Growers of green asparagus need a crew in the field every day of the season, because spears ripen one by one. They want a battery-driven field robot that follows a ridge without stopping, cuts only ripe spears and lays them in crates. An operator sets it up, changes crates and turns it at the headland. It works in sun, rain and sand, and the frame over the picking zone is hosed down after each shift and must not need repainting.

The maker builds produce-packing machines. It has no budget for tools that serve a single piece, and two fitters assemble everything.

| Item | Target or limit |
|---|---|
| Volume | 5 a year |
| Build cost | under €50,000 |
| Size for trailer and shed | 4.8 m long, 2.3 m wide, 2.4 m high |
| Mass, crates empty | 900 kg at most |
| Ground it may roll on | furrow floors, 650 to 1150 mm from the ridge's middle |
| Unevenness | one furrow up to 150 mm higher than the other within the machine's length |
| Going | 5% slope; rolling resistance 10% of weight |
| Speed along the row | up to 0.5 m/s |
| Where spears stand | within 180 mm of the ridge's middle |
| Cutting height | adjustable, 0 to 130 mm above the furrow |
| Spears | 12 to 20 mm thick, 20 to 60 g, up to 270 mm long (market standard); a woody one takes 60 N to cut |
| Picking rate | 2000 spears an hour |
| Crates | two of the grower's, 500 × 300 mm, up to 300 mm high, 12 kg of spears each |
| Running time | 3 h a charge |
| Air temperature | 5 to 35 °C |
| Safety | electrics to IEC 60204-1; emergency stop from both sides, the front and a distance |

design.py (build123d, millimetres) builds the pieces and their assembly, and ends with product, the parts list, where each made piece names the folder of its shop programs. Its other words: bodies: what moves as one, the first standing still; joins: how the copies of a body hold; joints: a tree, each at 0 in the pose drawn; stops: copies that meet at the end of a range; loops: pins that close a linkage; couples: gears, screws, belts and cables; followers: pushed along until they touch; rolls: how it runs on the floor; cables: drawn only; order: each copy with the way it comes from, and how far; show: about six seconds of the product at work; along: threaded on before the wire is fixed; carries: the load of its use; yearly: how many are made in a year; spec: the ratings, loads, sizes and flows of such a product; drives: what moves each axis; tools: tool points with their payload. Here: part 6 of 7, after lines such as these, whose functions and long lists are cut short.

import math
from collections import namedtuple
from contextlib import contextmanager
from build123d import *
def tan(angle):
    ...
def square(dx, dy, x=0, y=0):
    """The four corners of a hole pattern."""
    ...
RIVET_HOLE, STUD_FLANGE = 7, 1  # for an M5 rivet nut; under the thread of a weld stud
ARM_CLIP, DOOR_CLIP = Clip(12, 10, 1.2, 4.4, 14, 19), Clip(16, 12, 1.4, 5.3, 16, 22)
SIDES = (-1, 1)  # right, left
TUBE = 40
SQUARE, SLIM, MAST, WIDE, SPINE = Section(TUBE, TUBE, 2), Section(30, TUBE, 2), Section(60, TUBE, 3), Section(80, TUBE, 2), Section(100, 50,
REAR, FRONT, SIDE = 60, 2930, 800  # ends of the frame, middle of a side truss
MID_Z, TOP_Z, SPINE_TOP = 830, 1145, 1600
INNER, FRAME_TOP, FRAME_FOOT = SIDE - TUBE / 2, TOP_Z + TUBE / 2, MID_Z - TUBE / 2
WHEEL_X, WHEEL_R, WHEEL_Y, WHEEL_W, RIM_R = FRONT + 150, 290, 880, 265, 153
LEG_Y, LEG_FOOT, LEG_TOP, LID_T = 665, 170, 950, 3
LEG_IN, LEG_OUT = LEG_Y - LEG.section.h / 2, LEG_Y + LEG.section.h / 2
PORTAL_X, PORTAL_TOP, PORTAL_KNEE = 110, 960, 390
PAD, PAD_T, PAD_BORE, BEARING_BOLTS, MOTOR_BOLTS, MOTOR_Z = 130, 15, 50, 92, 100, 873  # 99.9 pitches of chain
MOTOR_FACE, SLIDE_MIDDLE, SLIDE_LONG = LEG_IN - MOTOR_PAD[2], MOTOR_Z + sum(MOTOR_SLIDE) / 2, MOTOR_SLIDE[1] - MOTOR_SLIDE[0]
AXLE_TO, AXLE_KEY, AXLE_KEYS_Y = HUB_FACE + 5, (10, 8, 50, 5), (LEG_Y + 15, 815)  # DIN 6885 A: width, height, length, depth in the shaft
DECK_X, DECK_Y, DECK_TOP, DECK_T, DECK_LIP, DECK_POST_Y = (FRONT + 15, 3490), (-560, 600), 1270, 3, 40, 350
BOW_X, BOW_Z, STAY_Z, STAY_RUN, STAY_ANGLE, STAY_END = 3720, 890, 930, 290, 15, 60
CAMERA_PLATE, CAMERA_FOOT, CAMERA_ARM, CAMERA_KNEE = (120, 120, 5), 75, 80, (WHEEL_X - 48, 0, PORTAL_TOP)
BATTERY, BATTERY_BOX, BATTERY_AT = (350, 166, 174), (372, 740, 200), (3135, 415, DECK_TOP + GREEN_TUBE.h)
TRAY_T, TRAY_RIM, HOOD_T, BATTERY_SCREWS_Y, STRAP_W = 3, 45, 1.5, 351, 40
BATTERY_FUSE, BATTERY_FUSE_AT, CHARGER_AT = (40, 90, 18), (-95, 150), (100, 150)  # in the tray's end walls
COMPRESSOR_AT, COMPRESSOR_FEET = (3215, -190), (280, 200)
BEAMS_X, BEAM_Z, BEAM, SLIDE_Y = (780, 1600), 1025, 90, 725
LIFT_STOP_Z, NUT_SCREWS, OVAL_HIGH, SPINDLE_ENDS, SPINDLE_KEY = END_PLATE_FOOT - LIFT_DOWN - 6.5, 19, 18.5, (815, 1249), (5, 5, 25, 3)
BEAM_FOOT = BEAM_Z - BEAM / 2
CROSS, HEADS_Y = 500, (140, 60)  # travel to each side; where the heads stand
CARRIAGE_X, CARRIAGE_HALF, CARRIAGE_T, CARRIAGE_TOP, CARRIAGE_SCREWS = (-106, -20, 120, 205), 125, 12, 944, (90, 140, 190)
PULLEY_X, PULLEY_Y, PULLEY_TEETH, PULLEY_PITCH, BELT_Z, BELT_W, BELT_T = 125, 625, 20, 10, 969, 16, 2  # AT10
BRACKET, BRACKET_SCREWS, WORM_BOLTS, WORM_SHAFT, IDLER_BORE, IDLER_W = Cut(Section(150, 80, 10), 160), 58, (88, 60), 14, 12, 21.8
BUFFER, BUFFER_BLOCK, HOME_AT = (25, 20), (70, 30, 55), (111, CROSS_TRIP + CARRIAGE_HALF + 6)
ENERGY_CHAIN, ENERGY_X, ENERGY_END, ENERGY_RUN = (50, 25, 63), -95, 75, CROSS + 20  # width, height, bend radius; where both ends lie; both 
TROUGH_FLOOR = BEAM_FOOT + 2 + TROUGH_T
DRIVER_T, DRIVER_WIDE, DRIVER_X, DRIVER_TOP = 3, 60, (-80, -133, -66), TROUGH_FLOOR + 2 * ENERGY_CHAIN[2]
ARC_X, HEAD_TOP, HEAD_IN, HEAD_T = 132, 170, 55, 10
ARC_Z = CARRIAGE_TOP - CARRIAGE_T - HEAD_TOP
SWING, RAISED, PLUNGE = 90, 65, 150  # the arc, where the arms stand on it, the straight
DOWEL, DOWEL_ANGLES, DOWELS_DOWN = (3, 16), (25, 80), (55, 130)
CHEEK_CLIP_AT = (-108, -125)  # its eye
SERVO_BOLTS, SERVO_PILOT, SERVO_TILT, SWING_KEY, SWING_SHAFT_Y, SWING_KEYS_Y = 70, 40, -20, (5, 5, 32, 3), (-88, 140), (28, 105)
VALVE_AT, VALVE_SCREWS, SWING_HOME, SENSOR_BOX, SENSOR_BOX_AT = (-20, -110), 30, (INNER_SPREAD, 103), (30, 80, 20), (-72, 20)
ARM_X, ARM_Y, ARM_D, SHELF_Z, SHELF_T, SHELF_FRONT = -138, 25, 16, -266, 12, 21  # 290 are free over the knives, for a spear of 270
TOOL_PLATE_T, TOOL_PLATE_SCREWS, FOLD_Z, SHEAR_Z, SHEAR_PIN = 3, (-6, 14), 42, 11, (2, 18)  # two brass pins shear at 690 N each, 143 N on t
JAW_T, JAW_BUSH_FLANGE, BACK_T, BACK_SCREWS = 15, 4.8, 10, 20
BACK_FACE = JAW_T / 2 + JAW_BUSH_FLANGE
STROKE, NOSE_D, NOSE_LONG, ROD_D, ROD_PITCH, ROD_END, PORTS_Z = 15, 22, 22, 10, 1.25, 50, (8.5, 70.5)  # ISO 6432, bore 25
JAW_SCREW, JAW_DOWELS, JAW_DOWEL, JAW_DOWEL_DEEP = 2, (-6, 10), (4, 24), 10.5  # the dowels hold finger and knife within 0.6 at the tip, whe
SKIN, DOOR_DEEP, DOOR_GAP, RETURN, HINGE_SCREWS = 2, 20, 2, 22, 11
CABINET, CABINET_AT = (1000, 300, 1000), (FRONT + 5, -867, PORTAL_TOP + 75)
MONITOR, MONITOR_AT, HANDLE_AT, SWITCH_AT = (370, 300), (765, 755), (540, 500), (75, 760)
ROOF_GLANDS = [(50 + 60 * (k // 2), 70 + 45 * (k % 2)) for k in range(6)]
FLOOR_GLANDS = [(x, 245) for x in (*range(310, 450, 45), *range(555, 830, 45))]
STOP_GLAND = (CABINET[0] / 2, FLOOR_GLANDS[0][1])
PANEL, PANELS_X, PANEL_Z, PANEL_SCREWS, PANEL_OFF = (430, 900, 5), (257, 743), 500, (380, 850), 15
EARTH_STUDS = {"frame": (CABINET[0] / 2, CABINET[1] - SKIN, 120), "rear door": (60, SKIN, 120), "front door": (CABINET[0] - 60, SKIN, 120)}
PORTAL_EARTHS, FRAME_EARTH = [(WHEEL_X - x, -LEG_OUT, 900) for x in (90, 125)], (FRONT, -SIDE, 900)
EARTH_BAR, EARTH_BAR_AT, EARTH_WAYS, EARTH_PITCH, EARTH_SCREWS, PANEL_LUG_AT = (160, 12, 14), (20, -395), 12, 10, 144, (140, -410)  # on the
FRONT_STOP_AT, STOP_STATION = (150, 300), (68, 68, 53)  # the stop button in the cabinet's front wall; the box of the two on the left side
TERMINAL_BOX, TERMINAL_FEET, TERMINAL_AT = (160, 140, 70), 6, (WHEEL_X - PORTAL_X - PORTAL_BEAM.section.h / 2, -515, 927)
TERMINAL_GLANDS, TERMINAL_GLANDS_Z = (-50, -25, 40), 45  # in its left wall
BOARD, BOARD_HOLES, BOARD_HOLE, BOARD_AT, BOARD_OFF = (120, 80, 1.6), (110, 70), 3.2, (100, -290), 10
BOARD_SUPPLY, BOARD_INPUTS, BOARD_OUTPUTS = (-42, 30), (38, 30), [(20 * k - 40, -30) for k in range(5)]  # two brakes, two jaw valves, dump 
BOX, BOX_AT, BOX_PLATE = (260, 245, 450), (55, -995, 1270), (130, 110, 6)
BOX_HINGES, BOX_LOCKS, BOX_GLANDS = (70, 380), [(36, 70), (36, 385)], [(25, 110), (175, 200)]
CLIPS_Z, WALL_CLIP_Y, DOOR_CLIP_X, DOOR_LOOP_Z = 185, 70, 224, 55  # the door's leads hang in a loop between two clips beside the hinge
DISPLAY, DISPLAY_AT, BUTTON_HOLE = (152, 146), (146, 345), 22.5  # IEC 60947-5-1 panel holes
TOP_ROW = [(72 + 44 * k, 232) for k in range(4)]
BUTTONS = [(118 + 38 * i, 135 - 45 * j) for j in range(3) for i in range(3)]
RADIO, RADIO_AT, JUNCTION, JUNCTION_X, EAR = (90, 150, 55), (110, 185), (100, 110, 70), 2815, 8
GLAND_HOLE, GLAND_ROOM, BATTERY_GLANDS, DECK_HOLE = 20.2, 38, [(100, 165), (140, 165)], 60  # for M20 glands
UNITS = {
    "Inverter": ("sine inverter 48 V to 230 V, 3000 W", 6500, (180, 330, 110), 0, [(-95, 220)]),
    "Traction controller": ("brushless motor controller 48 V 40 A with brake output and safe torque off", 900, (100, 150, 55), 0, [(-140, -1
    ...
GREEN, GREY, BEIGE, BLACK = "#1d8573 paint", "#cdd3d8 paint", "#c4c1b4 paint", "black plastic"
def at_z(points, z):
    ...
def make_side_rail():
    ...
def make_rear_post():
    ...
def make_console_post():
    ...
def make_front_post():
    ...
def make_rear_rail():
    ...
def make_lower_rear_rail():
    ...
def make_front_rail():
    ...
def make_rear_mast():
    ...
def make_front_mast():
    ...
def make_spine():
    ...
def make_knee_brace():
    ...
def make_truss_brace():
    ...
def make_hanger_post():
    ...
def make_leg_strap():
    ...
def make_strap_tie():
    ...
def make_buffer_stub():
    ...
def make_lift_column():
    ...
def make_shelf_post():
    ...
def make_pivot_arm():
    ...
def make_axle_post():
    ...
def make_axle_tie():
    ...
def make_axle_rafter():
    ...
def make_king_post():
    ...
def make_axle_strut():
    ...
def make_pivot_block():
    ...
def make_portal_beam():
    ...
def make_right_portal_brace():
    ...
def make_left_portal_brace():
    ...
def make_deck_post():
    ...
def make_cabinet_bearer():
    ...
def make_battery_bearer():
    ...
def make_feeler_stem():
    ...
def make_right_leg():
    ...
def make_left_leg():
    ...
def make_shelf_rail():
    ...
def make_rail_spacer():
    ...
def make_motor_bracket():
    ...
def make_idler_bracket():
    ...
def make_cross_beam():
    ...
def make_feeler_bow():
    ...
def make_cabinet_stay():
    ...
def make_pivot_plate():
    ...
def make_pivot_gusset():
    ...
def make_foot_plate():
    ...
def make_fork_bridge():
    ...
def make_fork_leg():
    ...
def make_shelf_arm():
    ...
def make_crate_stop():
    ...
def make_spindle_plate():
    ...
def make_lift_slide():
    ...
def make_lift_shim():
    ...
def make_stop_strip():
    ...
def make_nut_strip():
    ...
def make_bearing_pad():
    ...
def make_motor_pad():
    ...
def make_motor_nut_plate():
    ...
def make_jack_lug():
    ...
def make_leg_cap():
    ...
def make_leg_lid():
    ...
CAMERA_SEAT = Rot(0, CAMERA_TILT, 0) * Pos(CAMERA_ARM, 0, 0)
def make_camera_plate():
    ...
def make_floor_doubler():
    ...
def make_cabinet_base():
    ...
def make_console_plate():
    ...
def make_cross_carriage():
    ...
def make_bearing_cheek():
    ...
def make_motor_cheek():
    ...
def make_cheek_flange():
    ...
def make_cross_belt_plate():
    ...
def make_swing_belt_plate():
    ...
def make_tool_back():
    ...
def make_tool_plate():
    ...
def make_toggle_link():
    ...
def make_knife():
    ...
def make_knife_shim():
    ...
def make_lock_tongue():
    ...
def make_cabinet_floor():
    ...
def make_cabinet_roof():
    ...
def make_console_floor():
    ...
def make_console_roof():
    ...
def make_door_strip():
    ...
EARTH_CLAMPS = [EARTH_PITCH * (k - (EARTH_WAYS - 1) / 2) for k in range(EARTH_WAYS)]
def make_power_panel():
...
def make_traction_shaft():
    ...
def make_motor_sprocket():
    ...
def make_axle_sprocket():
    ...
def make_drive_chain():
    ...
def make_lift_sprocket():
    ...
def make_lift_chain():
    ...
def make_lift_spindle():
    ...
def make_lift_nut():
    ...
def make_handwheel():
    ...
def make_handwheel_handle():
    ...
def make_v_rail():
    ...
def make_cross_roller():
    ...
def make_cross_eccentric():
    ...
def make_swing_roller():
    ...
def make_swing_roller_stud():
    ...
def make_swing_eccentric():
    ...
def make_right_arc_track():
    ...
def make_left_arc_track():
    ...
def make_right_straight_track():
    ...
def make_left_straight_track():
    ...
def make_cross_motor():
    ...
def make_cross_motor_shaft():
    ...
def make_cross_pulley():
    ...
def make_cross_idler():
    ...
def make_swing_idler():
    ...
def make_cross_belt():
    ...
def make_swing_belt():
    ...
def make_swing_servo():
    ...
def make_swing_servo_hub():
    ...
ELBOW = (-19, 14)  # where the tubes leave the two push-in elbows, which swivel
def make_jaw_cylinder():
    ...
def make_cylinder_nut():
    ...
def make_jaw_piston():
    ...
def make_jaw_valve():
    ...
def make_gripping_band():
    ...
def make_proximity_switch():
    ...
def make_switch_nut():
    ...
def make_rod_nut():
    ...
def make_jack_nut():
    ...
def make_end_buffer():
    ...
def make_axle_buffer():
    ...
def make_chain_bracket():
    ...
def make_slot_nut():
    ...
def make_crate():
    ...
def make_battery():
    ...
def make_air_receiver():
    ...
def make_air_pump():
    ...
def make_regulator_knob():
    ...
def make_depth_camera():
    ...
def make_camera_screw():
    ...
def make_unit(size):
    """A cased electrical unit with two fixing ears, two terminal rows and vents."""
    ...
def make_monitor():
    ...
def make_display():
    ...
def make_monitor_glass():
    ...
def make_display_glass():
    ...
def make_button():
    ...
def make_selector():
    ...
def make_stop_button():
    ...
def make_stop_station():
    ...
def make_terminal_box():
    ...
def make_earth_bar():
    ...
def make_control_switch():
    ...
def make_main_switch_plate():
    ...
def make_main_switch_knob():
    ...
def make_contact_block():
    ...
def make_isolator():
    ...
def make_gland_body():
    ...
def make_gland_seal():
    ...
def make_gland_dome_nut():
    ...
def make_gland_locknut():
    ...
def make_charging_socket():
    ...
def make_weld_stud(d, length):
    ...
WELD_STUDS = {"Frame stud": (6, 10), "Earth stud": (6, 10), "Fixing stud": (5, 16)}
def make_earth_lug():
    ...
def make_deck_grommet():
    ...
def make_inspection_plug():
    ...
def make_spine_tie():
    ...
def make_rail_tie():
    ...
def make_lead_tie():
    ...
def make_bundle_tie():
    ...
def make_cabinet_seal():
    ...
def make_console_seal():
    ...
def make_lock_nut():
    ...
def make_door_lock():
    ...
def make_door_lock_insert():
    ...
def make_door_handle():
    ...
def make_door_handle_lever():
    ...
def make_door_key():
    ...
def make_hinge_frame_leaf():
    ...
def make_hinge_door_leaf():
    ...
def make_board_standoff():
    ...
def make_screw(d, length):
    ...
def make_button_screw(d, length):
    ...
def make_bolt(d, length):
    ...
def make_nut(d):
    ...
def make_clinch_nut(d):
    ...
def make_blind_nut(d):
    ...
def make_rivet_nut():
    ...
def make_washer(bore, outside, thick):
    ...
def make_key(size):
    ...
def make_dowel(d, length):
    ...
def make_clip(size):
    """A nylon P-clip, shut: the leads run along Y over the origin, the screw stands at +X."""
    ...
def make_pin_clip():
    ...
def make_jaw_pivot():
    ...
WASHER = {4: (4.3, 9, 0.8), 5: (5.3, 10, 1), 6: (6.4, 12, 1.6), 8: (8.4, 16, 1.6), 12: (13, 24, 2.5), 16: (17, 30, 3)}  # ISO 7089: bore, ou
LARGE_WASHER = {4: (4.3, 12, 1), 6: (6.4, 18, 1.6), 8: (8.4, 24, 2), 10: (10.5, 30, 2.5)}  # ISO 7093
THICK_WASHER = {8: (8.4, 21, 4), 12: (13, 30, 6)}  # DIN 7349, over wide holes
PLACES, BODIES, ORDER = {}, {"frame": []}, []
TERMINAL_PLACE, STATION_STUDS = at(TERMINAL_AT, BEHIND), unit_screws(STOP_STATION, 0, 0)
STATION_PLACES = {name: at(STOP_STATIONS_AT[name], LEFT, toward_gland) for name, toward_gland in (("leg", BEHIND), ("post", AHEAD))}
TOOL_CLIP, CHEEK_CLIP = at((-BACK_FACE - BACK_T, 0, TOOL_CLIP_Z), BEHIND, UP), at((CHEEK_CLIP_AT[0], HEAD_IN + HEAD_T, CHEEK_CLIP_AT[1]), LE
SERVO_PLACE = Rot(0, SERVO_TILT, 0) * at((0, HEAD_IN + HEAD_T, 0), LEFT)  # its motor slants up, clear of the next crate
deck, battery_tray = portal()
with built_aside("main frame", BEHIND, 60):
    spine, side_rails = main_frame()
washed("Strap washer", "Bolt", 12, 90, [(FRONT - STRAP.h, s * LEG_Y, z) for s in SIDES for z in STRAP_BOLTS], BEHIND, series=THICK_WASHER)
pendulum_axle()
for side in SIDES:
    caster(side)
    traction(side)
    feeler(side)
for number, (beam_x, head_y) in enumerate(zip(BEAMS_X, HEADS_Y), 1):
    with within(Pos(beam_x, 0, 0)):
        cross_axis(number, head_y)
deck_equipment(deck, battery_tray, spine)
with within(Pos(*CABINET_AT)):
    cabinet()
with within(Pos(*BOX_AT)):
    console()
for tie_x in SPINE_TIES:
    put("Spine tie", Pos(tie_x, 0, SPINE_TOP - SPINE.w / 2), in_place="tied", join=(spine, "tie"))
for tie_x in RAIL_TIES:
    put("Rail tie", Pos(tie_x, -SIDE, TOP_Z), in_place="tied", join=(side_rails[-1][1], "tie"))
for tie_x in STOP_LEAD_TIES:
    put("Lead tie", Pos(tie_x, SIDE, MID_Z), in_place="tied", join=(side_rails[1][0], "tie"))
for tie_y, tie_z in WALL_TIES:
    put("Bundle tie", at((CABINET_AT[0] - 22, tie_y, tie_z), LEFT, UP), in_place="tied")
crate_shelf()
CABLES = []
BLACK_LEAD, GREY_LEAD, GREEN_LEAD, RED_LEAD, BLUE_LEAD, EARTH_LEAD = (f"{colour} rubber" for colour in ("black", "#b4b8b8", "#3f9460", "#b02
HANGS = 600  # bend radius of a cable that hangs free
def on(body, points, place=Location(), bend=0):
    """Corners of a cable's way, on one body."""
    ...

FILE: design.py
def cable(d, finish, *parts):
    """A cable round its corners, bent at four diameters or as widely as a corner asks."""
    corners = [corner for part in parts for corner in part]
    legs = [b[1] - a[1] for a, b in zip(corners, corners[1:])]
    through = [(corners[0][0], corners[0][1], legs[0])]
    for (body, point, bend), before, after in zip(corners[1:], legs, legs[1:]):
        room = min(leg.length * (0.98 if leg is legs[0] or leg is legs[-1] else 0.5) for leg in (before, after))
        reach = min(max(bend, 4 * d) * tan(before.get_angle(after) / 2), room)
        for place, heading in ((point - before.normalized() * reach, before), (point + after.normalized() * reach, after)):
            if (place - through[-1][1]).length > 2:
                through.append((body, place, heading))
    through.append((corners[-1][0], corners[-1][1], legs[-1]))
    CABLES.append({"d": d, "finish": finish, "through": [[body, [round(v, 1) for v in p], [round(v, 3) for v in heading.normalized()]] for body, p, heading in through]})


IN_CABINET, IN_CONSOLE, IN_BATTERY = Pos(*CABINET_AT), Pos(*BOX_AT), Pos(*BATTERY_AT)
PANEL_FACE, CABINET_TOP = CABINET[1] - SKIN - PANEL_OFF - PANEL[2], CABINET_AT[2] + CABINET[2]


def terminal(unit, row, shift=0, number=0, plane=75):
    """From a unit's upper (1) or lower (-1) terminal row out to the plane where the wires run."""
    _, _, (_, high, deep), panel, spots = UNITS[unit]
    x, z = PANELS_X[panel] + spots[number][0] + shift, PANEL_Z + spots[number][1] + row * (high / 2 - 11)
    return on("frame", [(x, PANEL_FACE - deep - 8, z), (x, plane, z)], IN_CABINET)


def board_terminal(x, y, plane=150):
    x, z = PANELS_X[0] + BOARD_AT[0] + x, PANEL_Z + BOARD_AT[1] + y
    return on("frame", [(x, PANEL_FACE - BOARD_OFF - BOARD[2], z), (x, plane, z)], IN_CABINET)


def from_roof(number):
    x, y = ROOF_GLANDS[number]
    return on("frame", [(x, y, CABINET[2] - 75), (x, y, CABINET[2] + (90 if y < 100 else 76) - 9 * (2 - number // 2))], IN_CABINET)


def from_floor(number, plane=75, drop=72):
    x, y = FLOOR_GLANDS[number]
    return on("frame", [(x, plane, 65), (x, y, 65), (x, y, -drop)], IN_CABINET)


def on_panel(number, x, y, *heights):
    return on("frame", [(PANELS_X[number] + x, PANEL_FACE - z, PANEL_Z + y) for z in heights], IN_CABINET)


def earth_clamp(number):
    """From one clamp of the earth bar up, and out to the plane where the wires run."""
    x, y = EARTH_BAR_AT[0] + EARTH_CLAMPS[number], EARTH_BAR_AT[1]
    return on_panel(0, x, y, EARTH_BAR[2] / 2) + on_panel(0, x, y + 26, EARTH_BAR[2] / 2, 60 + 7 * number)

def cabinet_wiring():
    isolator = [(SKIN + 70, SWITCH_AT[0], SWITCH_AT[1] + z) for z in (25, -25)]
    links = [
        (11, RED_LEAD, on("frame", [isolator[0], Vector(isolator[0]) + Vector(150, 0, 0)], IN_CABINET) + terminal("Main fuse", 1)[1:], terminal("Main fuse", 1)[:1]),
        (11, RED_LEAD, terminal("Main fuse", -1, plane=150), terminal("Contactor", 1, 15, plane=130)),
        (11, RED_LEAD, terminal("Contactor", -1, -15, plane=100), terminal("Inverter", -1, 60, plane=100)),
        (10, RED_LEAD, terminal("Main fuse", -1, -10, plane=90), terminal("DC breakers", 1, 40, plane=90)),
        (6, RED_LEAD, terminal("DC breakers", -1, 40, plane=120), terminal("Converter", 1, -25, plane=120)),
        (13, BLACK_LEAD, terminal("Inverter", -1, -60, plane=110), terminal("DC breakers", 1, -20, plane=110)),
        (8, BLACK_LEAD, terminal("Inverter", 1, 45, plane=110), terminal("Mains breaker", 1, plane=110)),
        (6, BLUE_LEAD, terminal("Inverter", -1, 25, plane=110), terminal("Converter", 1, -10, plane=110)),
        (6, RED_LEAD, terminal("DC breakers", -1, 28, plane=135), terminal("Precharge", 1, 8, plane=135)),
        (6, RED_LEAD, terminal("Precharge", -1, -10, plane=150), terminal("Contactor", -1, -3, plane=150)),
        (5, GREY_LEAD, terminal("Safety relay", 1, plane=120), terminal("Precharge", -1, 10, plane=120)),
        (5, GREY_LEAD, terminal("Precharge", -1, plane=165), terminal("Contactor", -1, 18, plane=165)),
        (8, BLUE_LEAD, terminal("Converter", 1, 20, plane=110), terminal("Branch fuses", -1, plane=110)),
        (6, BLUE_LEAD, terminal("Branch fuses", 1, -18, plane=110), terminal("Safety relay", -1, plane=110)),
        (6, BLUE_LEAD, terminal("Branch fuses", 1, -11, plane=130), terminal("Safety relay", 1, -5, plane=130)),
        (6, BLUE_LEAD, terminal("Branch fuses", 1, -4, plane=110), terminal("PLC", -1, -110, plane=110)),
        (6, BLUE_LEAD, terminal("Branch fuses", 1, 3, plane=120), terminal("PLC", 1, -90, plane=120)),
        (6, BLUE_LEAD, terminal("Branch fuses", 1, 10, plane=150), terminal("PLC", -1, 60, plane=150)),
        (6, BLUE_LEAD, terminal("Branch fuses", 1, 17, plane=100), terminal("Computer", 1, -80, plane=100)),
        (6, GREY_LEAD, on("frame", [(CABINET[0] - SKIN - u, *FRONT_STOP_AT) for u in (45, 90)], IN_CABINET) + on("frame", [(CABINET[0] - 110, 110, 600)], IN_CABINET), terminal("Safety relay", 1, 4, plane=110)),
        (6, BLUE_LEAD, terminal("Safety relay", -1, -7, plane=110), board_terminal(*BOARD_SUPPLY, 110)),
        (6, GREY_LEAD, terminal("PLC", -1, -90, plane=130), board_terminal(*BOARD_INPUTS, 130)),
        (6, GREY_LEAD, terminal("Safety relay", -1, 5, plane=100), terminal("PLC", 1, -110, plane=100)),
        (6, GREEN_LEAD, terminal("Computer", 1, plane=130), terminal("PLC", -1, plane=130)),
    ]
    for k in (0, 1):
        links += [
            (10, BLACK_LEAD, terminal("DC breakers", -1, -40 + 40 * k, plane=110), terminal("Traction controller", 1, number=k, plane=110)),
            (5, GREY_LEAD, terminal("Safety relay", 1, 7, plane=65), terminal("Traction controller", 1, -30, k, 65)),
            (6, GREY_LEAD, terminal("PLC", -1, -70 + 15 * k, plane=60), terminal("Traction controller", 1, 30, k, 60)),
            (5, GREY_LEAD, board_terminal(*BOARD_OUTPUTS[k], 85), terminal("Servo drive", -1, -15, k, 85)),
            (5, GREY_LEAD, board_terminal(*BOARD_OUTPUTS[2 + k], 140), terminal("PLC", 1, -80 - 20 * k, plane=140)),
        ]
        for j, drive in enumerate(("Servo drive", "Frequency inverter")):
            links += [
                (8, BLACK_LEAD, terminal("Mains breaker", -1, 7 * (2 * j + k) - 10, plane=88 - 10 * (2 * j + k)), terminal(drive, 1, -12, k, 88 - 10 * (2 * j + k))),
                (5, GREY_LEAD, terminal("Safety relay", 1, 7, plane=70), terminal(drive, -1, 0, k, 70)),
                (6, GREEN_LEAD, terminal(drive, -1, 12, k, 95), terminal("PLC", 1, 50 * (2 * j + k) - 70, plane=95)),
            ]
    for d, finish, start, end in links:
        cable(d, finish, start, end[::-1])
    cable(5, EARTH_LEAD, earth_clamp(1), terminal("Inverter", -1, -75, plane=150)[::-1])
    cable(5, EARTH_LEAD, earth_clamp(2), terminal("Mains breaker", -1, 13, plane=150)[::-1])
    x, y, z = EARTH_STUDS["frame"]
    cable(5, EARTH_LEAD, earth_clamp(8), on("frame", [(x, 162, z + 50), (x, y - 30, z + 50), (x, y - 1.5, z + 16)], IN_CABINET))
    for number, leaf in enumerate(("rear door", "front door")):
        (x, y), (u, v, w) = PANEL_LUG_AT, EARTH_STUDS[leaf]
        cable(5, EARTH_LEAD, earth_clamp(6 + 3 * number), on_panel(number, x, y + 50, 102 + 21 * number, 20), on_panel(number, x, y + 16, 0.5))
        cable(5, EARTH_LEAD, earth_clamp(11 * number), on("frame", [(u, 150, w - 60)], IN_CABINET), on(leaf, [(u, 45, w + 50), (u, v + 1.5, w + 16)], IN_CABINET))
    door = [(CABINET[0] - 50, 75, MONITOR_AT[1] - 100), (MONITOR_AT[0] + 100, 75, MONITOR_AT[1] - 60), (MONITOR_AT[0] + 100, 40, MONITOR_AT[1] - 60)]
    cable(7, BLACK_LEAD, terminal("Computer", 1, 80, plane=120), on("frame", [(CABINET[0] - 60, 200, 400)], IN_CABINET), on("front door", door, IN_CABINET))


def portal_wiring():
    over, fuse_y = TRAY_T + BATTERY[2] + 14, TRAY_T + BATTERY_FUSE[2] + 4 - BATTERY_BOX[1] / 2
    fuse_in, fuse_out = ([(BATTERY_FUSE_AT[0] + s * 34, fuse_y, z) for z in (BATTERY_FUSE_AT[1] + 16, over)] for s in SIDES)
    plus, minus = ((s * 145, s * 1.5 * (BATTERY[1] + 0.5) + 50, over) for s in SIDES)
    socket = [(CHARGER_AT[0], BATTERY_BOX[1] / 2 - 22, z) for z in (CHARGER_AT[1], over)]
    cable(11, RED_LEAD, on("frame", [plus, *fuse_in[::-1]], IN_BATTERY))
    cable(6, RED_LEAD, on("frame", [*socket, *fuse_out[::-1]], IN_BATTERY))
    cable(6, BLACK_LEAD, on("frame", [*socket, minus], IN_BATTERY))
    under = CABINET_AT[2] + 30  # over the portal's beams, under the deck
    for k, (finish, end) in enumerate(((RED_LEAD, -1), (BLACK_LEAD, 1))):
        x, z = BATTERY_GLANDS[k]
        lead_out = [(x, -BATTERY_BOX[1] / 2 - 62, z), (x + 20 - 20 * k + 10, -BATTERY_BOX[1] / 2 - 62, -140)]
        inside = [*([minus] if k else fuse_out), (x, -300, over), (x, -325, over - 2), (x, -362, z)]
        floor = from_floor(3 + k, 60 + 30 * k)
        start = on("frame", [(SKIN + 70, SWITCH_AT[0] + 15 * end, SWITCH_AT[1] - 25), (150 + 20 * k, SWITCH_AT[0] + 15 * end, SWITCH_AT[1] - 25)], IN_CABINET)
        cable(11, finish, start, floor, on("frame", [(floor[-1][1].X, -500, floor[-1][1].Z)], bend=100), on("frame", (inside + lead_out)[::-1], IN_BATTERY))
    cable(11, BLACK_LEAD, on("frame", [(SKIN + 70, SWITCH_AT[0] + 20, SWITCH_AT[1]), (200, SWITCH_AT[0] + 20, SWITCH_AT[1])], IN_CABINET), terminal("Inverter", -1, 5, plane=95)[::-1])
    for k in range(3):  # links between the batteries
        y = (k - 1.5) * (BATTERY[1] + 0.5) + 50
        cable(11, BLACK_LEAD, on("frame", [(145, y, TRAY_T + BATTERY[2] + 14), (-145, y + BATTERY[1], TRAY_T + BATTERY[2] + 14)], IN_BATTERY))
    for k, s in enumerate(SIDES):
        floor, box = from_floor(5 + k, 130 + 25 * k), s * (MOTOR_FACE - 235)
        way_there = [(floor[-1][1].X, -300 + 30 * k, floor[-1][1].Z), (WHEEL_X, -280 + 420 * k, under), (WHEEL_X, box, under), (WHEEL_X, box, MOTOR_Z + 72)]
        cable(13, BLACK_LEAD, terminal("Traction controller", -1, number=k, plane=130 + 25 * k), floor, on("frame", way_there))
    x, y = DECK_HOLES[0]
    pump = Vector(*COMPRESSOR_AT, DECK_TOP) + Vector(30, -95, 220)
    for start, floor, shift in ((terminal("Mains breaker", -1, plane=115), from_floor(7, 115), 0), (board_terminal(*BOARD_OUTPUTS[4], 100), from_floor(9, 100), -14)):
        way_up = [(floor[-1][1].X, y, floor[-1][1].Z), (x + shift, y, under + 50), (x + shift, y, pump.Z), (pump.X + shift, pump.Y - 80, pump.Z), pump + Vector(shift, 0, 0)]
        cable(8, BLACK_LEAD, start, floor, on("frame", way_up, bend=60))
    floor = from_floor(8, 140)
    camera = on("frame", [(0, -180, -35), (0, -125, -35)], Pos(*CAMERA_KNEE) * CAMERA_SEAT)
    cable(7, BLACK_LEAD, terminal("Computer", -1, 60, plane=140), floor, on("frame", [(floor[-1][1].X, -180, floor[-1][1].Z), (camera[0][1].X, -180, under)]), camera)
    (first, second), (u, v, w) = ([(x, y - 8, z + 38), (x, y - 1.5, z + 16)] for x, y, z in PORTAL_EARTHS), FRAME_EARTH
    floor = from_floor(10, 200)
    by_the_stay = [(floor[-1][1].X, -LEG_Y - 20, floor[-1][1].Z), (3520, -LEG_Y - 16, STAY_Z), (3270, -LEG_Y - 16, STAY_Z), (3235, *first[0][1:])]
    cable(5, EARTH_LEAD, earth_clamp(10), floor, on("frame", by_the_stay + first))
    cable(5, EARTH_LEAD, on("frame", [*second[::-1], (u + 12, v, w + 38), (u + 1.5, v, w + 16)]))
    box_foot, mast = SPINE_TOP - SPINE.w / 2 - JUNCTION[0] / 2, FRONT - TUBE - 12
    wall = [(CABINET_AT[0] - 45, CABINET_AT[1] + 165, CABINET_TOP + 58), (CABINET_AT[0] - 14, -560, 1830), (CABINET_AT[0] - 14, -560, FRAME_TOP + 40)]
    to_box = [(mast + 20, -60, FRAME_TOP + 12), (JUNCTION_X + 25, -60, 1400), (JUNCTION_X + 25, -60, box_foot)]
    cable(10, BLACK_LEAD, terminal("PLC", 1, -90, plane=105), from_roof(1), on("frame", wall + to_box, bend=80))
    outlet = Vector(*COMPRESSOR_AT, DECK_TOP) + Vector(-30, -95, 212)
    cable(6, BLUE_LEAD, on("frame", [outlet, (outlet.X, -370, outlet.Z), (2900, -370, 1400), (JUNCTION_X - 25, -60, 1350), (JUNCTION_X - 25, -60, box_foot)], bend=80))


def stop_wiring():
    """From the safety relay to the terminal box, and on along the lower rails to the two stop stations."""

    def at_box(number):
        return on("frame", [(TERMINAL_BOX[0] / 2 + u, TERMINAL_GLANDS[number], STUD_FLANGE + TERMINAL_GLANDS_Z) for u in (20, 70 - 10 * number)], TERMINAL_PLACE)

    def at_station(name):
        return on("frame", [(STOP_STATION[0] / 2 + u, 0, STUD_FLANGE + 14) for u in (80, 20)], STATION_PLACES[name])

    (x, y), under, over, inside = STOP_GLAND, FRAME_FOOT - 10, MID_Z + TUBE / 2 + 3.5, INNER - 3.5
    floor = on("frame", [(x, 75, 65), (x, y, 65), (x, y, -72)], IN_CABINET)
    cable(6, GREY_LEAD, terminal("Safety relay", -1, 8), floor, on("frame", [(3300, -380, under), (FRONT - 65, -380, under), (FRONT - 65, -365, 855)]), at_box(2)[::-1])
    cable(6, GREY_LEAD, at_box(1), on("frame", [(FRONT - 26, -320, over), (FRONT - 26, 570, over), (FRONT - 72, 615, 880), (FRONT - 72, LEG_OUT + 15, 880)]), at_station("leg"))
    to_post = [(FRONT - 14, -300, over), (FRONT - 14, 560, over), (FRONT - 85, 600, over + 8), (FRONT - 85, inside, MID_Z), (1800, inside, MID_Z), (1750, inside, 900)]
    cable(6, GREY_LEAD, at_box(0), on("frame", to_post), at_station("post"))


def along_rail(lane, until):
    """Back along the right top rail: lanes 0 to 3 on its outer face, and over the shelf's post; 4 and 5 on top."""
    if lane > 3:
        y, low = -SIDE - 66 + 13 * lane, FRAME_TOP + 6.5
        points = [(x, y, low + hop) for x, hop in ((2700, 0), (1780, 0), (1690, 9), (1510, 9), (1420, 0))]
    else:
        y, z = -SIDE - TUBE / 2 - 5.5, TOP_Z + 20 - 10.5 * lane
        points = [(2700, y, z), (1860, y, z), *[(x, y - 10.5 * lane, FRAME_TOP + 6) for x in (1700, 1580)], (1400, y, z), (520, y, z)]
    return on("frame", [p for p in points if p[0] > until], bend=150)


def down_the_wall(number, sway):
    x, y = CABINET_AT[0] - 16 - 6 * number / 2, CABINET_AT[1] + 122
    return from_roof(number) + on("frame", [(x, y, CABINET_TOP + 50), (x, y + 12 * number / 2 - 12, 1940), (x, y, 1775), (x, y + sway, 1635), (x, -816, 1420), (x, -816, 1290), (2860, -790, FRAME_TOP + 14)], bend=150)


def round_the_leg(number):
    floor = from_floor(number, 170 + 12 * number, 62)
    y, z = -SIDE - 35 - 10 * number, PORTAL_TOP - 12
    return floor + on("frame", [(floor[-1][1].X, y, z + 10), (3230, y, z), (FRONT - 70 - 10 * number, y, z), (FRONT - 70 - 10 * number, y, TOP_Z + 10 - 10.5 * number)])


def console_wiring():
    def to_door(d, *door):
        """Down through the wall's clip, round a loop of 300, and up through the door's clip, each lead at its place in the eye."""
        u, v = {9: (0, 3.5), 7: (0, -4.5), 5: (5.3, -1.5)}[d]
        eye = SKIN + STUD_FLANGE + DOOR_CLIP.thick + DOOR_CLIP.d / 2
        wall, leaf = (BOX[0] - eye + u, WALL_CLIP_Y - v), (DOOR_CLIP_X + u, eye + v)
        loop_down = on("frame", at_z([wall], CLIPS_Z + 90), IN_CONSOLE) + on("frame", at_z([wall], DOOR_LOOP_Z), IN_CONSOLE, 35)
        return loop_down + on("console door", at_z([leaf], DOOR_LOOP_Z), IN_CONSOLE, 35) + on("console door", [(*leaf, CLIPS_Z + 90), *door], IN_CONSOLE)

    def entry(number):
        x, y = BOX_GLANDS[number]
        return on("frame", [(x, y, -75), (x, y, 90), (BOX[0] - 50, 150, CLIPS_Z + 90)], IN_CONSOLE)

    (x, z), (u, w) = TOP_ROW[1], DISPLAY_AT
    to_display, to_stop = to_door(7, (DOOR_CLIP_X + 4, 85, CLIPS_Z + 105), (u, 100, w), (u, 40, w)), to_door(9, (DOOR_CLIP_X - 20, 100, CLIPS_Z + 80), (x, 110, z), (x, SKIN + 45, z))
    cable(7, GREEN_LEAD, terminal("PLC", -1, 60, plane=170), round_the_leg(0), along_rail(1, 0), on("frame", [(330, -836, FRAME_TOP + 16)], bend=HANGS), entry(0), to_display)
    cable(9, GREY_LEAD, terminal("Safety relay", 1, -5, plane=70), down_the_wall(0, 10), along_rail(0, 0), on("frame", [(400, -826, FRAME_TOP + 10)], bend=HANGS), entry(1), to_stop)
    radio = on("frame", [(*RADIO_AT, BOX[2] + 3), (*RADIO_AT, 300)], IN_CONSOLE)
    cable(5, GREY_LEAD, radio, to_door(5, (DOOR_CLIP_X - 10, 90, CLIPS_Z + 70), (x + 9, 90, z + 10), (x + 9, SKIN + 45, z + 10)))
    chain = TOP_ROW + [p for k in range(3) for p in BUTTONS[3 * k : 3 * k + 3][:: -1 if k % 2 == 0 else 1]]
    for (x, z), (u, w) in zip(chain, chain[1:]):
        cable(3, BLUE_LEAD, on("console door", [(x + 6, SKIN + 45, z - 8), (x + 6, SKIN + 62, z - 8), (u - 6, SKIN + 62, w + 8), (u - 6, SKIN + 45, w + 8)], IN_CONSOLE))


def cross_wiring(n, x):
    beam, here, box_z = f"beam {n}", Pos(x, 0, 0), BEAM_FOOT + BRACKET.section.wall + 100
    box_x, box_y = PULLEY_X + 99, -PULLEY_Y + 122

    def to_motor(shift):
        return on("frame", [(box_x + 160, -SIDE + 20, FRAME_TOP + 20)], here, HANGS) + on(beam, [(box_x + 40, box_y + shift, box_z + 150), (box_x, box_y + shift, box_z + 60), (box_x, box_y + shift, box_z)], here, HANGS)

    cable(11, BLACK_LEAD, terminal("Frequency inverter", 1, 18, n - 1, 100), down_the_wall(2 * n, 45 * n - 75), along_rail(3 + n, x + 450), to_motor(-20))
    cable(8, GREEN_LEAD, terminal("Frequency inverter", -1, -15, n - 1, 80), round_the_leg(n), along_rail(4 - n, x + 450), on("frame", [(box_x + 240, -SIDE - 27, FRAME_TOP + 8)], here, HANGS), to_motor(5))
    for s in SIDES:
        top, past_motor = CARRIAGE_TOP + 57, BEAM / 2 + 25
        switch = [(x, s * HOME_AT[1], z) for x, z in ((HOME_AT[0], top), (HOME_AT[0], top + 16), (past_motor, top + 30), (past_motor, box_z + 35))]
        cable(4, BLACK_LEAD, on(beam, [*switch, (box_x, box_y + 25 + 5 * s, box_z + 35), (box_x, box_y + 25 + 5 * s, box_z)], here))


def head_wiring(n, x, y):
    beam, head, here, face = f"beam {n}", f"head {n}", Pos(x + ARC_X, y, ARC_Z), HEAD_IN + HEAD_T
    raised, top = here * Rot(0, RAISED, 0) * Pos(ARM_X, 0, SHELF_Z), SPINE_TOP + 6

    def in_the_chain(u, out, end):
        """From the fixed bracket round the bend to the moving one; u: sideways from the chain's middle, out: outward in the bend."""
        _, high, radius = ENERGY_CHAIN
        low, apex = TROUGH_FLOOR + high / 2 - out, ENERGY_END + (y - ENERGY_RUN) / 2 - radius - out
        lane, upper = Pos(x + ENERGY_X + u, 0, 0), low + 2 * (radius + out)
        return on(beam, [(0, ENERGY_END + end, low)], lane) + on(head, [(0, apex, low), (0, apex, upper), (0, y + ENERGY_END + end, upper)], lane, radius + out)

    for u, out in square(ENERGY_CHAIN[0] - 12, ENERGY_CHAIN[1] - 12):
        cable(12, BLACK, in_the_chain(u, out, 0))

    def spine_to_head(lane):
        """Along the spine, down to the beam, through the energy chain, and down behind its driver."""
        u, v, (_, high, _) = lane * 10, 200 - 15 * lane, ENERGY_CHAIN
        chained = in_the_chain((-7, 2.5, 9.5)[lane], 0, 80 - 5 * lane)
        if n == 1:
            drop = [(1790, -15 + u, top), (1600, -15 + u, top), (1500, -45 - u, top), (1470, -40 - u, 1490), (1370, -30 - u, 1340), (1250, v - 120, 1120), (1060, v, 1010)]
            over = [(x + 110, v, 1120), (x - 54, v, 1120)]
        else:
            drop, over = [(1790, 15 - u, top), (1680, 45 + u, top), (1560, 45 + u, 1480), (1330, v, 1330)], [(x - 54, v, 1180)]
        behind = [(DRIVER_X[1] - 12, 190 - 12 * lane, z) for z in (DRIVER_TOP, CARRIAGE_TOP - 45)]
        return on("frame", drop, bend=HANGS) + on(beam, [*over, (x - 54, v, TROUGH_FLOOR + high)]) + chained + on(head, behind, Pos(x, y, 0))

    sag = [(2860, -720 + 12 * n, CABINET_TOP + 45), (2865, -560, 1830), (2685, -480, 1640), (2490, -370, 1445 + 25 * n), (2270, -235, 1325 + 65 * n), (2035, -105, 1460 + 30 * n), (1960, -65 + 5 * n, top + 16), (1885, -45 + 30 * n, top)]
    socket = on(head, [(-60, 170, 135)], here) + on(head, [(135, -v, 43) for v in (105, 45)], here * SERVO_PLACE)
    cable(11, BLACK_LEAD, terminal("Servo drive", 1, 15, n - 1, 88), from_roof(2 * n + 1), on("frame", sag, bend=HANGS), spine_to_head(0), socket)
    box_top, sensor = (JUNCTION_X, -60, SPINE_TOP), (SENSOR_BOX_AT[0], face + SENSOR_BOX[2] + 8, SENSOR_BOX_AT[1])

    def from_junction(lane):
        start = Vector(box_top) + Vector(20 * lane + 10 * n - 45, 0, 0)
        return on("frame", [start, start + Vector(0, 0, 45), (2650, (2 * n - 3) * (15 - 10 * lane), top)])

    def at_sensor_box(dx, dz, out=30):
        return on(head, [Vector(sensor) + Vector(dx, v, dz) for v in (0, out)], here)

    cable(6, BLACK_LEAD, from_junction(1), spine_to_head(1), at_sensor_box(0, 29, 50)[::-1])
    port = [[(VALVE_AT[0] + u, face + 9, VALVE_AT[1] - 27 - v) for v in (0, 30)] for u in (-20, 0, 20)]
    cable(6, BLACK_LEAD, from_junction(2), spine_to_head(2), on(head, [(-100, face + 100, 110), (-60, face + 100, -60), (0, face + 60, VALVE_AT[1] - 57), *port[2][::-1]], here))
    cable(4, BLACK_LEAD, at_sensor_box(6, -29), on(head, [(VALVE_AT[0] + 46, face + v, VALVE_AT[1]) for v in (55, 22)], here))
    cable(4, BLACK_LEAD, at_sensor_box(6, 29), on(head, [(SWING_HOME[0], HEAD_IN + v, SWING_HOME[1]) for v in (80, 55)], here))

    def arm_loop(u, v):
        """Through the cheek's clip, round a loop to the left, and through the tool's clip; u, v: the place in their eyes."""
        out = ARM_CLIP.thick + ARM_CLIP.d / 2 + v
        from_cheek = on(head, [(u, 30, out)], here * CHEEK_CLIP) + on(head, [(u, -75, out), (u + 65, -160, out + 100)], here * CHEEK_CLIP, 50)
        return from_cheek + on(f"arm {n}", [(u, 175, out)], raised * TOOL_CLIP, 50) + on(f"arm {n}", [(u, -32, out)], raised * TOOL_CLIP)

    behind, (upper, lower) = -BACK_FACE - BACK_T - 10, PORTS_Z[::-1]
    elbows = [(behind + 5, -36, lower), (ELBOW[0], -ELBOW[1], lower)], [(behind - 8, -30, 5), (ELBOW[0], -8, 32), (ELBOW[0], 0, upper - ELBOW[1])]
    for k, s in enumerate(SIDES):
        cable(6, BLUE_LEAD, on(head, [*port[k], (CHEEK_CLIP_AT[0] + 30, face + 9 + 4 * k, VALVE_AT[1] - 57)], here), arm_loop(3 * s, 0), on(f"arm {n}", elbows[k], raised))
    cable(4, BLACK_LEAD, at_sensor_box(-6, -29), arm_loop(0, 4), on(f"arm {n}", [(behind - 12, -24, 10), (behind - 12, 10, 40), (-13, 4, 40)], raised))


cabinet_wiring()
portal_wiring()
stop_wiring()
console_wiring()
for number, (beam_x, head_y) in enumerate(zip(BEAMS_X, HEADS_Y), 1):
    cross_wiring(number, beam_x)
    head_wiring(number, beam_x, head_y)


def copies(name, piece):
    return [where * piece for where in PLACES[name]]


if __name__ == "__main__":
    assembly = Compound(children=[
        *copies("Right leg", make_right_leg()),  # Right leg
        *copies("Nut strip", make_nut_strip()),  # Nut strip
        *copies("Bearing pad", make_bearing_pad()),  # Bearing pad
        *copies("Motor pad", make_motor_pad()),  # Motor pad
        *copies("Jack lug", make_jack_lug()),  # Jack lug
        *copies("Leg cap", make_leg_cap()),  # Leg cap
        *copies("Left leg", make_left_leg()),  # Left leg
        *copies("Portal beam", make_portal_beam()),  # Portal beam
        *copies("Right portal brace", make_right_portal_brace()),  # Right portal brace
        *copies("Left portal brace", make_left_portal_brace()),  # Left portal brace
        *copies("Cabinet bearer", make_cabinet_bearer()),  # Cabinet bearer
        *copies("Deck post", make_deck_post()),  # Deck post
        *copies("Camera plate", make_camera_plate()),  # Camera plate
        *copies("Earth stud", make_weld_stud(*WELD_STUDS["Earth stud"])),  # Earth stud
        *copies("Earth lug", make_earth_lug()),  # Earth lug
        *copies("Nut M6", make_nut(6)),  # Nut M6
        *copies("Fixing stud", make_weld_stud(*WELD_STUDS["Fixing stud"])),  # Fixing stud
        *copies("Cabinet base", make_cabinet_base()),  # Cabinet base
        *copies("Cabinet stay", make_cabinet_stay()),  # Cabinet stay
        *copies("Feeler bow", make_feeler_bow()),  # Feeler bow
        *copies("Feeler stem", make_feeler_stem()),  # Feeler stem
        *copies("Feeler stub", make_feeler_stub()),  # Feeler stub
        *copies("Deck", make_deck()),  # Deck
        *copies("Battery bearer", make_battery_bearer()),  # Battery bearer
        *copies("Battery tray", make_battery_tray()),  # Battery tray
        *copies("Rivet nut", make_rivet_nut()),  # Rivet nut
        *copies("Rear mast", make_rear_mast()),  # Rear mast
        *copies("Pivot sleeve", make_pivot_sleeve()),  # Pivot sleeve
        *copies("Lower rear rail", make_lower_rear_rail()),  # Lower rear rail
        *copies("Rear rail", make_rear_rail()),  # Rear rail
        *copies("Buffer stub", make_buffer_stub()),  # Buffer stub
        *copies("Truss brace", make_truss_brace()),  # Truss brace
        *copies("Console post", make_console_post()),  # Console post
        *copies("Side rail", make_side_rail()),  # Side rail
        *copies("Front post", make_front_post()),  # Front post
        *copies("Hanger post", make_hanger_post()),  # Hanger post
        *copies("Hanger", make_hanger()),  # Hanger
        *copies("Lift column", make_lift_column()),  # Lift column
        *copies("Stop strip", make_stop_strip()),  # Stop strip
        *copies("Spindle plate", make_spindle_plate()),  # Spindle plate
        *copies("Shelf post", make_shelf_post()),  # Shelf post
        *copies("Post sleeve", make_post_sleeve()),  # Post sleeve
        *copies("Rear post", make_rear_post()),  # Rear post
        *copies("Strap tie", make_strap_tie()),  # Strap tie
        *copies("Leg strap", make_leg_strap()),  # Leg strap
        *copies("Strap sleeve", make_strap_sleeve()),  # Strap sleeve
        *copies("Front rail", make_front_rail()),  # Front rail
        *copies("Frame stud", make_weld_stud(*WELD_STUDS["Frame stud"])),  # Frame stud
        *copies("Front mast", make_front_mast()),  # Front mast
        *copies("Spine", make_spine()),  # Spine
        *copies("Knee brace", make_knee_brace()),  # Knee brace
        *copies("Pivot arm", make_pivot_arm()),  # Pivot arm
        *copies("Pivot plate", make_pivot_plate()),  # Pivot plate
        *copies("Console plate", make_console_plate()),  # Console plate
        *copies("Strap washer", make_washer(*THICK_WASHER[12])),  # Strap washer
        *copies("Nut M10", make_nut(10)),  # Nut M10
        *copies("Axle buffer", make_axle_buffer()),  # Axle buffer
        *copies("Axle tie", make_axle_tie()),  # Axle tie
        *copies("Pivot block", make_pivot_block()),  # Pivot block
        *copies("King post", make_king_post()),  # King post
        *copies("Pivot tube", make_pivot_tube()),  # Pivot tube
        *copies("Pivot gusset", make_pivot_gusset()),  # Pivot gusset
        *copies("Axle post", make_axle_post()),  # Axle post
        *copies("Axle rafter", make_axle_rafter()),  # Axle rafter
        *copies("Axle strut", make_axle_strut()),  # Axle strut
        *copies("Foot plate", make_foot_plate()),  # Foot plate
        *copies("Pivot bush", make_pivot_bush()),  # Pivot bush
        *copies("Pivot pin", make_pivot_pin()),  # Pivot pin
        *copies("Washer M16", make_washer(*WASHER[16])),  # Washer M16
        *copies("Nut M16", make_nut(16)),  # Nut M16
        *copies("Fork bridge", make_fork_bridge()),  # Fork bridge
        *copies("Fork leg", make_fork_leg()),  # Fork leg
        *copies("Swivel top", make_swivel_top()),  # Swivel top
        *copies("Swivel ring", make_swivel_ring()),  # Swivel ring
        *copies("Caster rim", make_caster_rim()),  # Caster rim
        *copies("Caster tyre", make_caster_tyre()),  # Caster tyre
        *copies("Caster spacer", make_caster_spacer()),  # Caster spacer
        *copies("Caster axle", make_caster_axle()),  # Caster axle
        *copies("Motor nut plate", make_motor_nut_plate()),  # Motor nut plate
        *copies("Axle bearing", make_ucf_housing()),  # Axle bearing
        *copies("Axle bearing outer ring", make_ucf_outer_ring()),  # Axle bearing outer ring
        *copies("Axle bearing inner ring", make_ucf_inner_ring()),  # Axle bearing inner ring
        *copies("Axle sprocket", make_axle_sprocket()),  # Axle sprocket
        *copies("Drive axle", make_drive_axle()),  # Drive axle
        *copies("Axle key", make_key(AXLE_KEY)),  # Axle key
        *copies("Traction motor", make_traction_motor()),  # Traction motor
        *copies("Traction shaft", make_traction_shaft()),  # Traction shaft
        *copies("Motor sprocket", make_motor_sprocket()),  # Motor sprocket
        *copies("Sprocket washer", make_washer(*LARGE_WASHER[10])),  # Sprocket washer
        *copies("Drive chain", make_drive_chain()),  # Drive chain
        *copies("Jack nut", make_jack_nut()),  # Jack nut
        *copies("Inspection plug", make_inspection_plug()),  # Inspection plug
        *copies("Leg lid", make_leg_lid()),  # Leg lid
        *copies("Wheel hub", make_wheel_hub()),  # Wheel hub
        *copies("Axle washer", make_axle_washer()),  # Axle washer
        *copies("Drive rim", make_drive_rim()),  # Drive rim
        *copies("Drive tyre", make_drive_tyre()),  # Drive tyre
        *copies("Feeler rim", make_feeler_rim()),  # Feeler rim
        *copies("Feeler tyre", make_feeler_tyre()),  # Feeler tyre
        *copies("Feeler washer", make_feeler_washer()),  # Feeler washer
        *copies("Cross beam", make_cross_beam()),  # Cross beam
        *copies("Rail spacer", make_rail_spacer()),  # Rail spacer
        *copies("V rail", make_v_rail()),  # V rail
        *copies("Slot nut", make_slot_nut()),  # Slot nut
        *copies("Chain trough", make_chain_trough()),  # Chain trough
        *copies("Clinch nut M5", make_clinch_nut(5)),  # Clinch nut M5
        *copies("Chain bracket", make_chain_bracket()),  # Chain bracket
        *copies("Motor cheek", make_motor_cheek()),  # Motor cheek
        *copies("Track dowel", make_dowel(*DOWEL)),  # Track dowel
        *copies("Left arc track", make_left_arc_track()),  # Left arc track
        *copies("Left straight track", make_left_straight_track()),  # Left straight track
        *copies("Cheek spacer", make_cheek_spacer()),  # Cheek spacer
        *copies("Bearing cheek", make_bearing_cheek()),  # Bearing cheek
        *copies("Right arc track", make_right_arc_track()),  # Right arc track
        *copies("Right straight track", make_right_straight_track()),  # Right straight track
        *copies("Spacer washer", make_washer(*THICK_WASHER[8])),  # Spacer washer
        *copies("Tool shelf", make_tool_shelf()),  # Tool shelf
        *copies("Jaw cylinder", make_jaw_cylinder()),  # Jaw cylinder
        *copies("Jaw piston", make_jaw_piston()),  # Jaw piston
        *copies("Cylinder nut", make_cylinder_nut()),  # Cylinder nut
        *copies("Rod nut", make_rod_nut()),  # Rod nut
        *copies("Crosshead", make_crosshead()),  # Crosshead
        *copies("Jaw lever", make_jaw_lever()),  # Jaw lever
        *copies("Jaw bush", make_jaw_bush()),  # Jaw bush
        *copies("Jaw dowel", make_dowel(*JAW_DOWEL)),  # Jaw dowel
        *copies("Finger", make_finger()),  # Finger
        *copies("Knife shim", make_knife_shim()),  # Knife shim

        *copies("Knife", make_knife()),  # Knife
        *copies("Band spool", make_band_spool()),  # Band spool
        *copies("Gripping band", make_gripping_band()),  # Gripping band
        *copies("Toggle link", make_toggle_link()),  # Toggle link
        *copies("Link pin", make_link_pin()),  # Link pin
        *copies("Pin clip", make_pin_clip()),  # Pin clip
        *copies("Tool back", make_tool_back()),  # Tool back
        *copies("Jaw pivot", make_jaw_pivot()),  # Jaw pivot
        *copies("Tool plate", make_tool_plate()),  # Tool plate
        *copies("Arm rod", make_arm_rod()),  # Arm rod
        *copies("Shear pin", make_dowel(*SHEAR_PIN)),  # Shear pin
        *copies("Arm clip", make_clip(ARM_CLIP)),  # Arm clip
        *copies("Washer M4", make_washer(*WASHER[4])),  # Washer M4
        *copies("Swing carriage", make_swing_carriage()),  # Swing carriage
        *copies("Swing roller stud", make_swing_roller_stud()),  # Swing roller stud
        *copies("Swing roller", make_swing_roller()),  # Swing roller
        *copies("Swing eccentric", make_swing_eccentric()),  # Swing eccentric
        *copies("Stop bar", make_stop_bar()),  # Stop bar
        *copies("End buffer", make_end_buffer()),  # End buffer
        *copies("Head spacer", make_head_spacer()),  # Head spacer
        *copies("Cheek flange", make_cheek_flange()),  # Cheek flange
        *copies("Swing wheel", make_swing_wheel()),  # Swing wheel
        *copies("Swing hub", make_swing_hub()),  # Swing hub
        *copies("Swing shaft", make_swing_shaft()),  # Swing shaft
        *copies("Swing key", make_key(SWING_KEY)),  # Swing key
        *copies("Oval bearing", make_oval_bearing()),  # Oval bearing
        *copies("Oval bearing ring", make_oval_bearing_ring()),  # Oval bearing ring
        *copies("Swing servo", make_swing_servo()),  # Swing servo
        *copies("Swing servo hub", make_swing_servo_hub()),  # Swing servo hub
        *copies("Idler axle", make_idler_axle()),  # Idler axle
        *copies("Swing idler", make_swing_idler()),  # Swing idler
        *copies("Idler sleeve", make_idler_sleeve()),  # Idler sleeve
        *copies("Swing belt", make_swing_belt()),  # Swing belt
        *copies("Swing belt plate", make_swing_belt_plate()),  # Swing belt plate
        *copies("Jaw valve", make_jaw_valve()),  # Jaw valve
        *copies("Sensor box", make_unit(SENSOR_BOX)),  # Sensor box
        *copies("Proximity switch", make_proximity_switch()),  # Proximity switch
        *copies("Switch nut", make_switch_nut()),  # Switch nut
        *copies("Cross carriage", make_cross_carriage()),  # Cross carriage
        *copies("Belt block", make_belt_block()),  # Belt block
        *copies("Cross roller", make_cross_roller()),  # Cross roller
        *copies("Cross eccentric", make_cross_eccentric()),  # Cross eccentric
        *copies("Washer M12", make_washer(*WASHER[12])),  # Washer M12
        *copies("Nut M12", make_nut(12)),  # Nut M12
        *copies("Chain driver", make_chain_driver()),  # Chain driver
        *copies("Buffer block", make_buffer_block()),  # Buffer block
        *copies("Motor bracket", make_motor_bracket()),  # Motor bracket
        *copies("Idler bracket", make_idler_bracket()),  # Idler bracket
        *copies("Cross motor", make_cross_motor()),  # Cross motor
        *copies("Cross motor shaft", make_cross_motor_shaft()),  # Cross motor shaft
        *copies("Cross pulley", make_cross_pulley()),  # Cross pulley
        *copies("Cross idler", make_cross_idler()),  # Cross idler
        *copies("Idler stud", make_idler_stud()),  # Idler stud
        *copies("Cross belt", make_cross_belt()),  # Cross belt
        *copies("Cross belt plate", make_cross_belt_plate()),  # Cross belt plate
        *copies("Lift spindle", make_lift_spindle()),  # Lift spindle
        *copies("Lift nut", make_lift_nut()),  # Lift nut
        *copies("Lift shim", make_lift_shim()),  # Lift shim
        *copies("Lift slide", make_lift_slide()),  # Lift slide
        *copies("Lift guide", make_lift_guide()),  # Lift guide
        *copies("Washer M6", make_washer(*WASHER[6])),  # Washer M6
        *copies("Spindle key", make_key(SPINDLE_KEY)),  # Spindle key
        *copies("Lift sprocket", make_lift_sprocket()),  # Lift sprocket
        *copies("Handwheel", make_handwheel()),  # Handwheel
        *copies("Handwheel handle", make_handwheel_handle()),  # Handwheel handle
        *copies("Spindle washer", make_washer(*LARGE_WASHER[6])),  # Spindle washer
        *copies("Chain tensioner", make_chain_tensioner()),  # Chain tensioner
        *copies("Washer M8", make_washer(*WASHER[8])),  # Washer M8
        *copies("Lift chain", make_lift_chain()),  # Lift chain
        *copies("Deck grommet", make_deck_grommet()),  # Deck grommet
        *copies("Gland", make_gland_body()),  # Gland
        *copies("Gland seal", make_gland_seal()),  # Gland seal
        *copies("Gland dome nut", make_gland_dome_nut()),  # Gland dome nut
        *copies("Gland locknut", make_gland_locknut()),  # Gland locknut
        *copies("Battery fuse", make_unit(BATTERY_FUSE)),  # Battery fuse
        *copies("Charging socket", make_charging_socket()),  # Charging socket
        *copies("Battery", make_battery()),  # Battery
        *copies("Battery strap", make_battery_strap()),  # Battery strap
        *copies("Battery hood", make_battery_hood()),  # Battery hood
        *copies("Air receiver", make_air_receiver()),  # Air receiver
        *copies("Air pump", make_air_pump()),  # Air pump
        *copies("Regulator knob", make_regulator_knob()),  # Regulator knob
        *copies("Compressor cover", make_compressor_cover()),  # Compressor cover
        *copies("Depth camera", make_depth_camera()),  # Depth camera
        *copies("Camera screw", make_camera_screw()),  # Camera screw
        *copies("Junction box", make_unit(JUNCTION)),  # Junction box
        *copies("Terminal box", make_terminal_box()),  # Terminal box
        *copies("Washer M5", make_washer(*WASHER[5])),  # Washer M5
        *copies("Nut M5", make_nut(5)),  # Nut M5
        *copies("Stop station", make_stop_station()),  # Stop station
        *copies("Station button", make_stop_button()),  # Station button
        *copies("Cabinet wall", make_cabinet_wall()),  # Cabinet wall
        *copies("Blind nut M4", make_blind_nut(4)),  # Blind nut M4
        *copies("Blind nut M5", make_blind_nut(5)),  # Blind nut M5
        *copies("Panel boss", make_panel_boss()),  # Panel boss
        *copies("Cabinet floor", make_cabinet_floor()),  # Cabinet floor
        *copies("Floor doubler", make_floor_doubler()),  # Floor doubler
        *copies("Cabinet roof", make_cabinet_roof()),  # Cabinet roof
        *copies("Mullion", make_mullion()),  # Mullion
        *copies("Floor washer", make_washer(*LARGE_WASHER[8])),  # Floor washer
        *copies("Nut M8", make_nut(8)),  # Nut M8
        *copies("Power panel", make_power_panel()),  # Power panel
        *copies("Inverter", make_unit(UNITS["Inverter"][2])),  # Inverter
        *copies("Traction controller", make_unit(UNITS["Traction controller"][2])),  # Traction controller
        *copies("Converter", make_unit(UNITS["Converter"][2])),  # Converter
        *copies("Contactor", make_unit(UNITS["Contactor"][2])),  # Contactor
        *copies("Precharge", make_unit(UNITS["Precharge"][2])),  # Precharge
        *copies("Branch fuses", make_unit(UNITS["Branch fuses"][2])),  # Branch fuses
        *copies("Main fuse", make_unit(UNITS["Main fuse"][2])),  # Main fuse
        *copies("DC breakers", make_unit(UNITS["DC breakers"][2])),  # DC breakers
        *copies("Mains breaker", make_unit(UNITS["Mains breaker"][2])),  # Mains breaker
        *copies("Safety relay", make_unit(UNITS["Safety relay"][2])),  # Safety relay
        *copies("Earth bar", make_earth_bar()),  # Earth bar
        *copies("Board standoff", make_board_standoff()),  # Board standoff
        *copies("Driver board", make_driver_board()),  # Driver board
        *copies("Control panel", make_control_panel()),  # Control panel
        *copies("Servo drive", make_unit(UNITS["Servo drive"][2])),  # Servo drive
        *copies("Frequency inverter", make_unit(UNITS["Frequency inverter"][2])),  # Frequency inverter
        *copies("PLC", make_unit(UNITS["PLC"][2])),  # PLC
        *copies("Computer", make_unit(UNITS["Computer"][2])),  # Computer
        *copies("Main switch plate", make_main_switch_plate()),  # Main switch plate
        *copies("Main switch knob", make_main_switch_knob()),  # Main switch knob
        *copies("Isolator", make_isolator()),  # Isolator
        *copies("Stop button", make_stop_button()),  # Stop button
        *copies("Contact block", make_contact_block()),  # Contact block
        *copies("Rain cover", make_rain_cover()),  # Rain cover
        *copies("Rear door", make_rear_door()),  # Rear door
        *copies("Clinch nut M4", make_clinch_nut(4)),  # Clinch nut M4
        *copies("Door strip", make_door_strip()),  # Door strip
        *copies("Cabinet seal", make_cabinet_seal()),  # Cabinet seal
        *copies("Front door", make_front_door()),  # Front door
        *copies("Monitor", make_monitor()),  # Monitor
        *copies("Monitor glass", make_monitor_glass()),  # Monitor glass
        *copies("Door handle", make_door_handle()),  # Door handle
        *copies("Door handle lever", make_door_handle_lever()),  # Door handle lever
        *copies("Door key", make_door_key()),  # Door key
        *copies("Lock nut", make_lock_nut()),  # Lock nut
        *copies("Lock tongue", make_lock_tongue()),  # Lock tongue
        *copies("Tongue washer", make_washer(*LARGE_WASHER[4])),  # Tongue washer
        *copies("Hinge frame leaf", make_hinge_frame_leaf()),  # Hinge frame leaf
        *copies("Hinge door leaf", make_hinge_door_leaf()),  # Hinge door leaf
        *copies("Console wall", make_console_wall()),  # Console wall
        *copies("Console side", make_console_side()),  # Console side
        *copies("Console roof", make_console_roof()),  # Console roof
        *copies("Console floor", make_console_floor()),  # Console floor
        *copies("Door clip", make_clip(DOOR_CLIP)),  # Door clip
        *copies("Radio receiver", make_unit(RADIO)),  # Radio receiver
        *copies("Hood spacer", make_hood_spacer()),  # Hood spacer
        *copies("Console door", make_console_door()),  # Console door
        *copies("Display", make_display()),  # Display
        *copies("Display glass", make_display_glass()),  # Display glass
        *copies("Door lock", make_door_lock()),  # Door lock
        *copies("Door lock insert", make_door_lock_insert()),  # Door lock insert
        *copies("Control switch", make_control_switch()),  # Control switch
        *copies("Selector", make_selector()),  # Selector
        *copies("Black button", make_button()),  # Black button
        *copies("Green button", make_button()),  # Green button
        *copies("Console seal", make_console_seal()),  # Console seal
        *copies("Console hood", make_console_hood()),  # Console hood
        *copies("Spine tie", make_spine_tie()),  # Spine tie
        *copies("Rail tie", make_rail_tie()),  # Rail tie
        *copies("Lead tie", make_lead_tie()),  # Lead tie
        *copies("Bundle tie", make_bundle_tie()),  # Bundle tie
        *copies("Shelf arm", make_shelf_arm()),  # Shelf arm
        *copies("Shelf rail", make_shelf_rail()),  # Shelf rail
        *copies("Crate stop", make_crate_stop()),  # Crate stop
        *copies("Crate", make_crate()),  # Crate
        *copies("Bolt M8x20", make_bolt(8, 20)),  # Bolt M8x20
        *copies("Bolt M8x25", make_bolt(8, 25)),  # Bolt M8x25
        *copies("Bolt M8x60", make_bolt(8, 60)),  # Bolt M8x60
        *copies("Bolt M10x20", make_bolt(10, 20)),  # Bolt M10x20
        *copies("Bolt M12x20", make_bolt(12, 20)),  # Bolt M12x20
        *copies("Bolt M12x25", make_bolt(12, 25)),  # Bolt M12x25
        *copies("Bolt M12x30", make_bolt(12, 30)),  # Bolt M12x30
        *copies("Bolt M12x90", make_bolt(12, 90)),  # Bolt M12x90
        *copies("Button screw M4x8", make_button_screw(4, 8)),  # Button screw M4x8
        *copies("Button screw M5x8", make_button_screw(5, 8)),  # Button screw M5x8
        *copies("Button screw M5x10", make_button_screw(5, 10)),  # Button screw M5x10
        *copies("Button screw M5x16", make_button_screw(5, 16)),  # Button screw M5x16
        *copies("Button screw M6x25", make_button_screw(6, 25)),  # Button screw M6x25
        *copies("Screw M3x8", make_screw(3, 8)),  # Screw M3x8
        *copies("Screw M3x10", make_screw(3, 10)),  # Screw M3x10
        *copies("Screw M4x12", make_screw(4, 12)),  # Screw M4x12
        *copies("Screw M4x20", make_screw(4, 20)),  # Screw M4x20
        *copies("Screw M4x25", make_screw(4, 25)),  # Screw M4x25
        *copies("Screw M5x8", make_screw(5, 8)),  # Screw M5x8
        *copies("Screw M5x12", make_screw(5, 12)),  # Screw M5x12
        *copies("Screw M5x16", make_screw(5, 16)),  # Screw M5x16
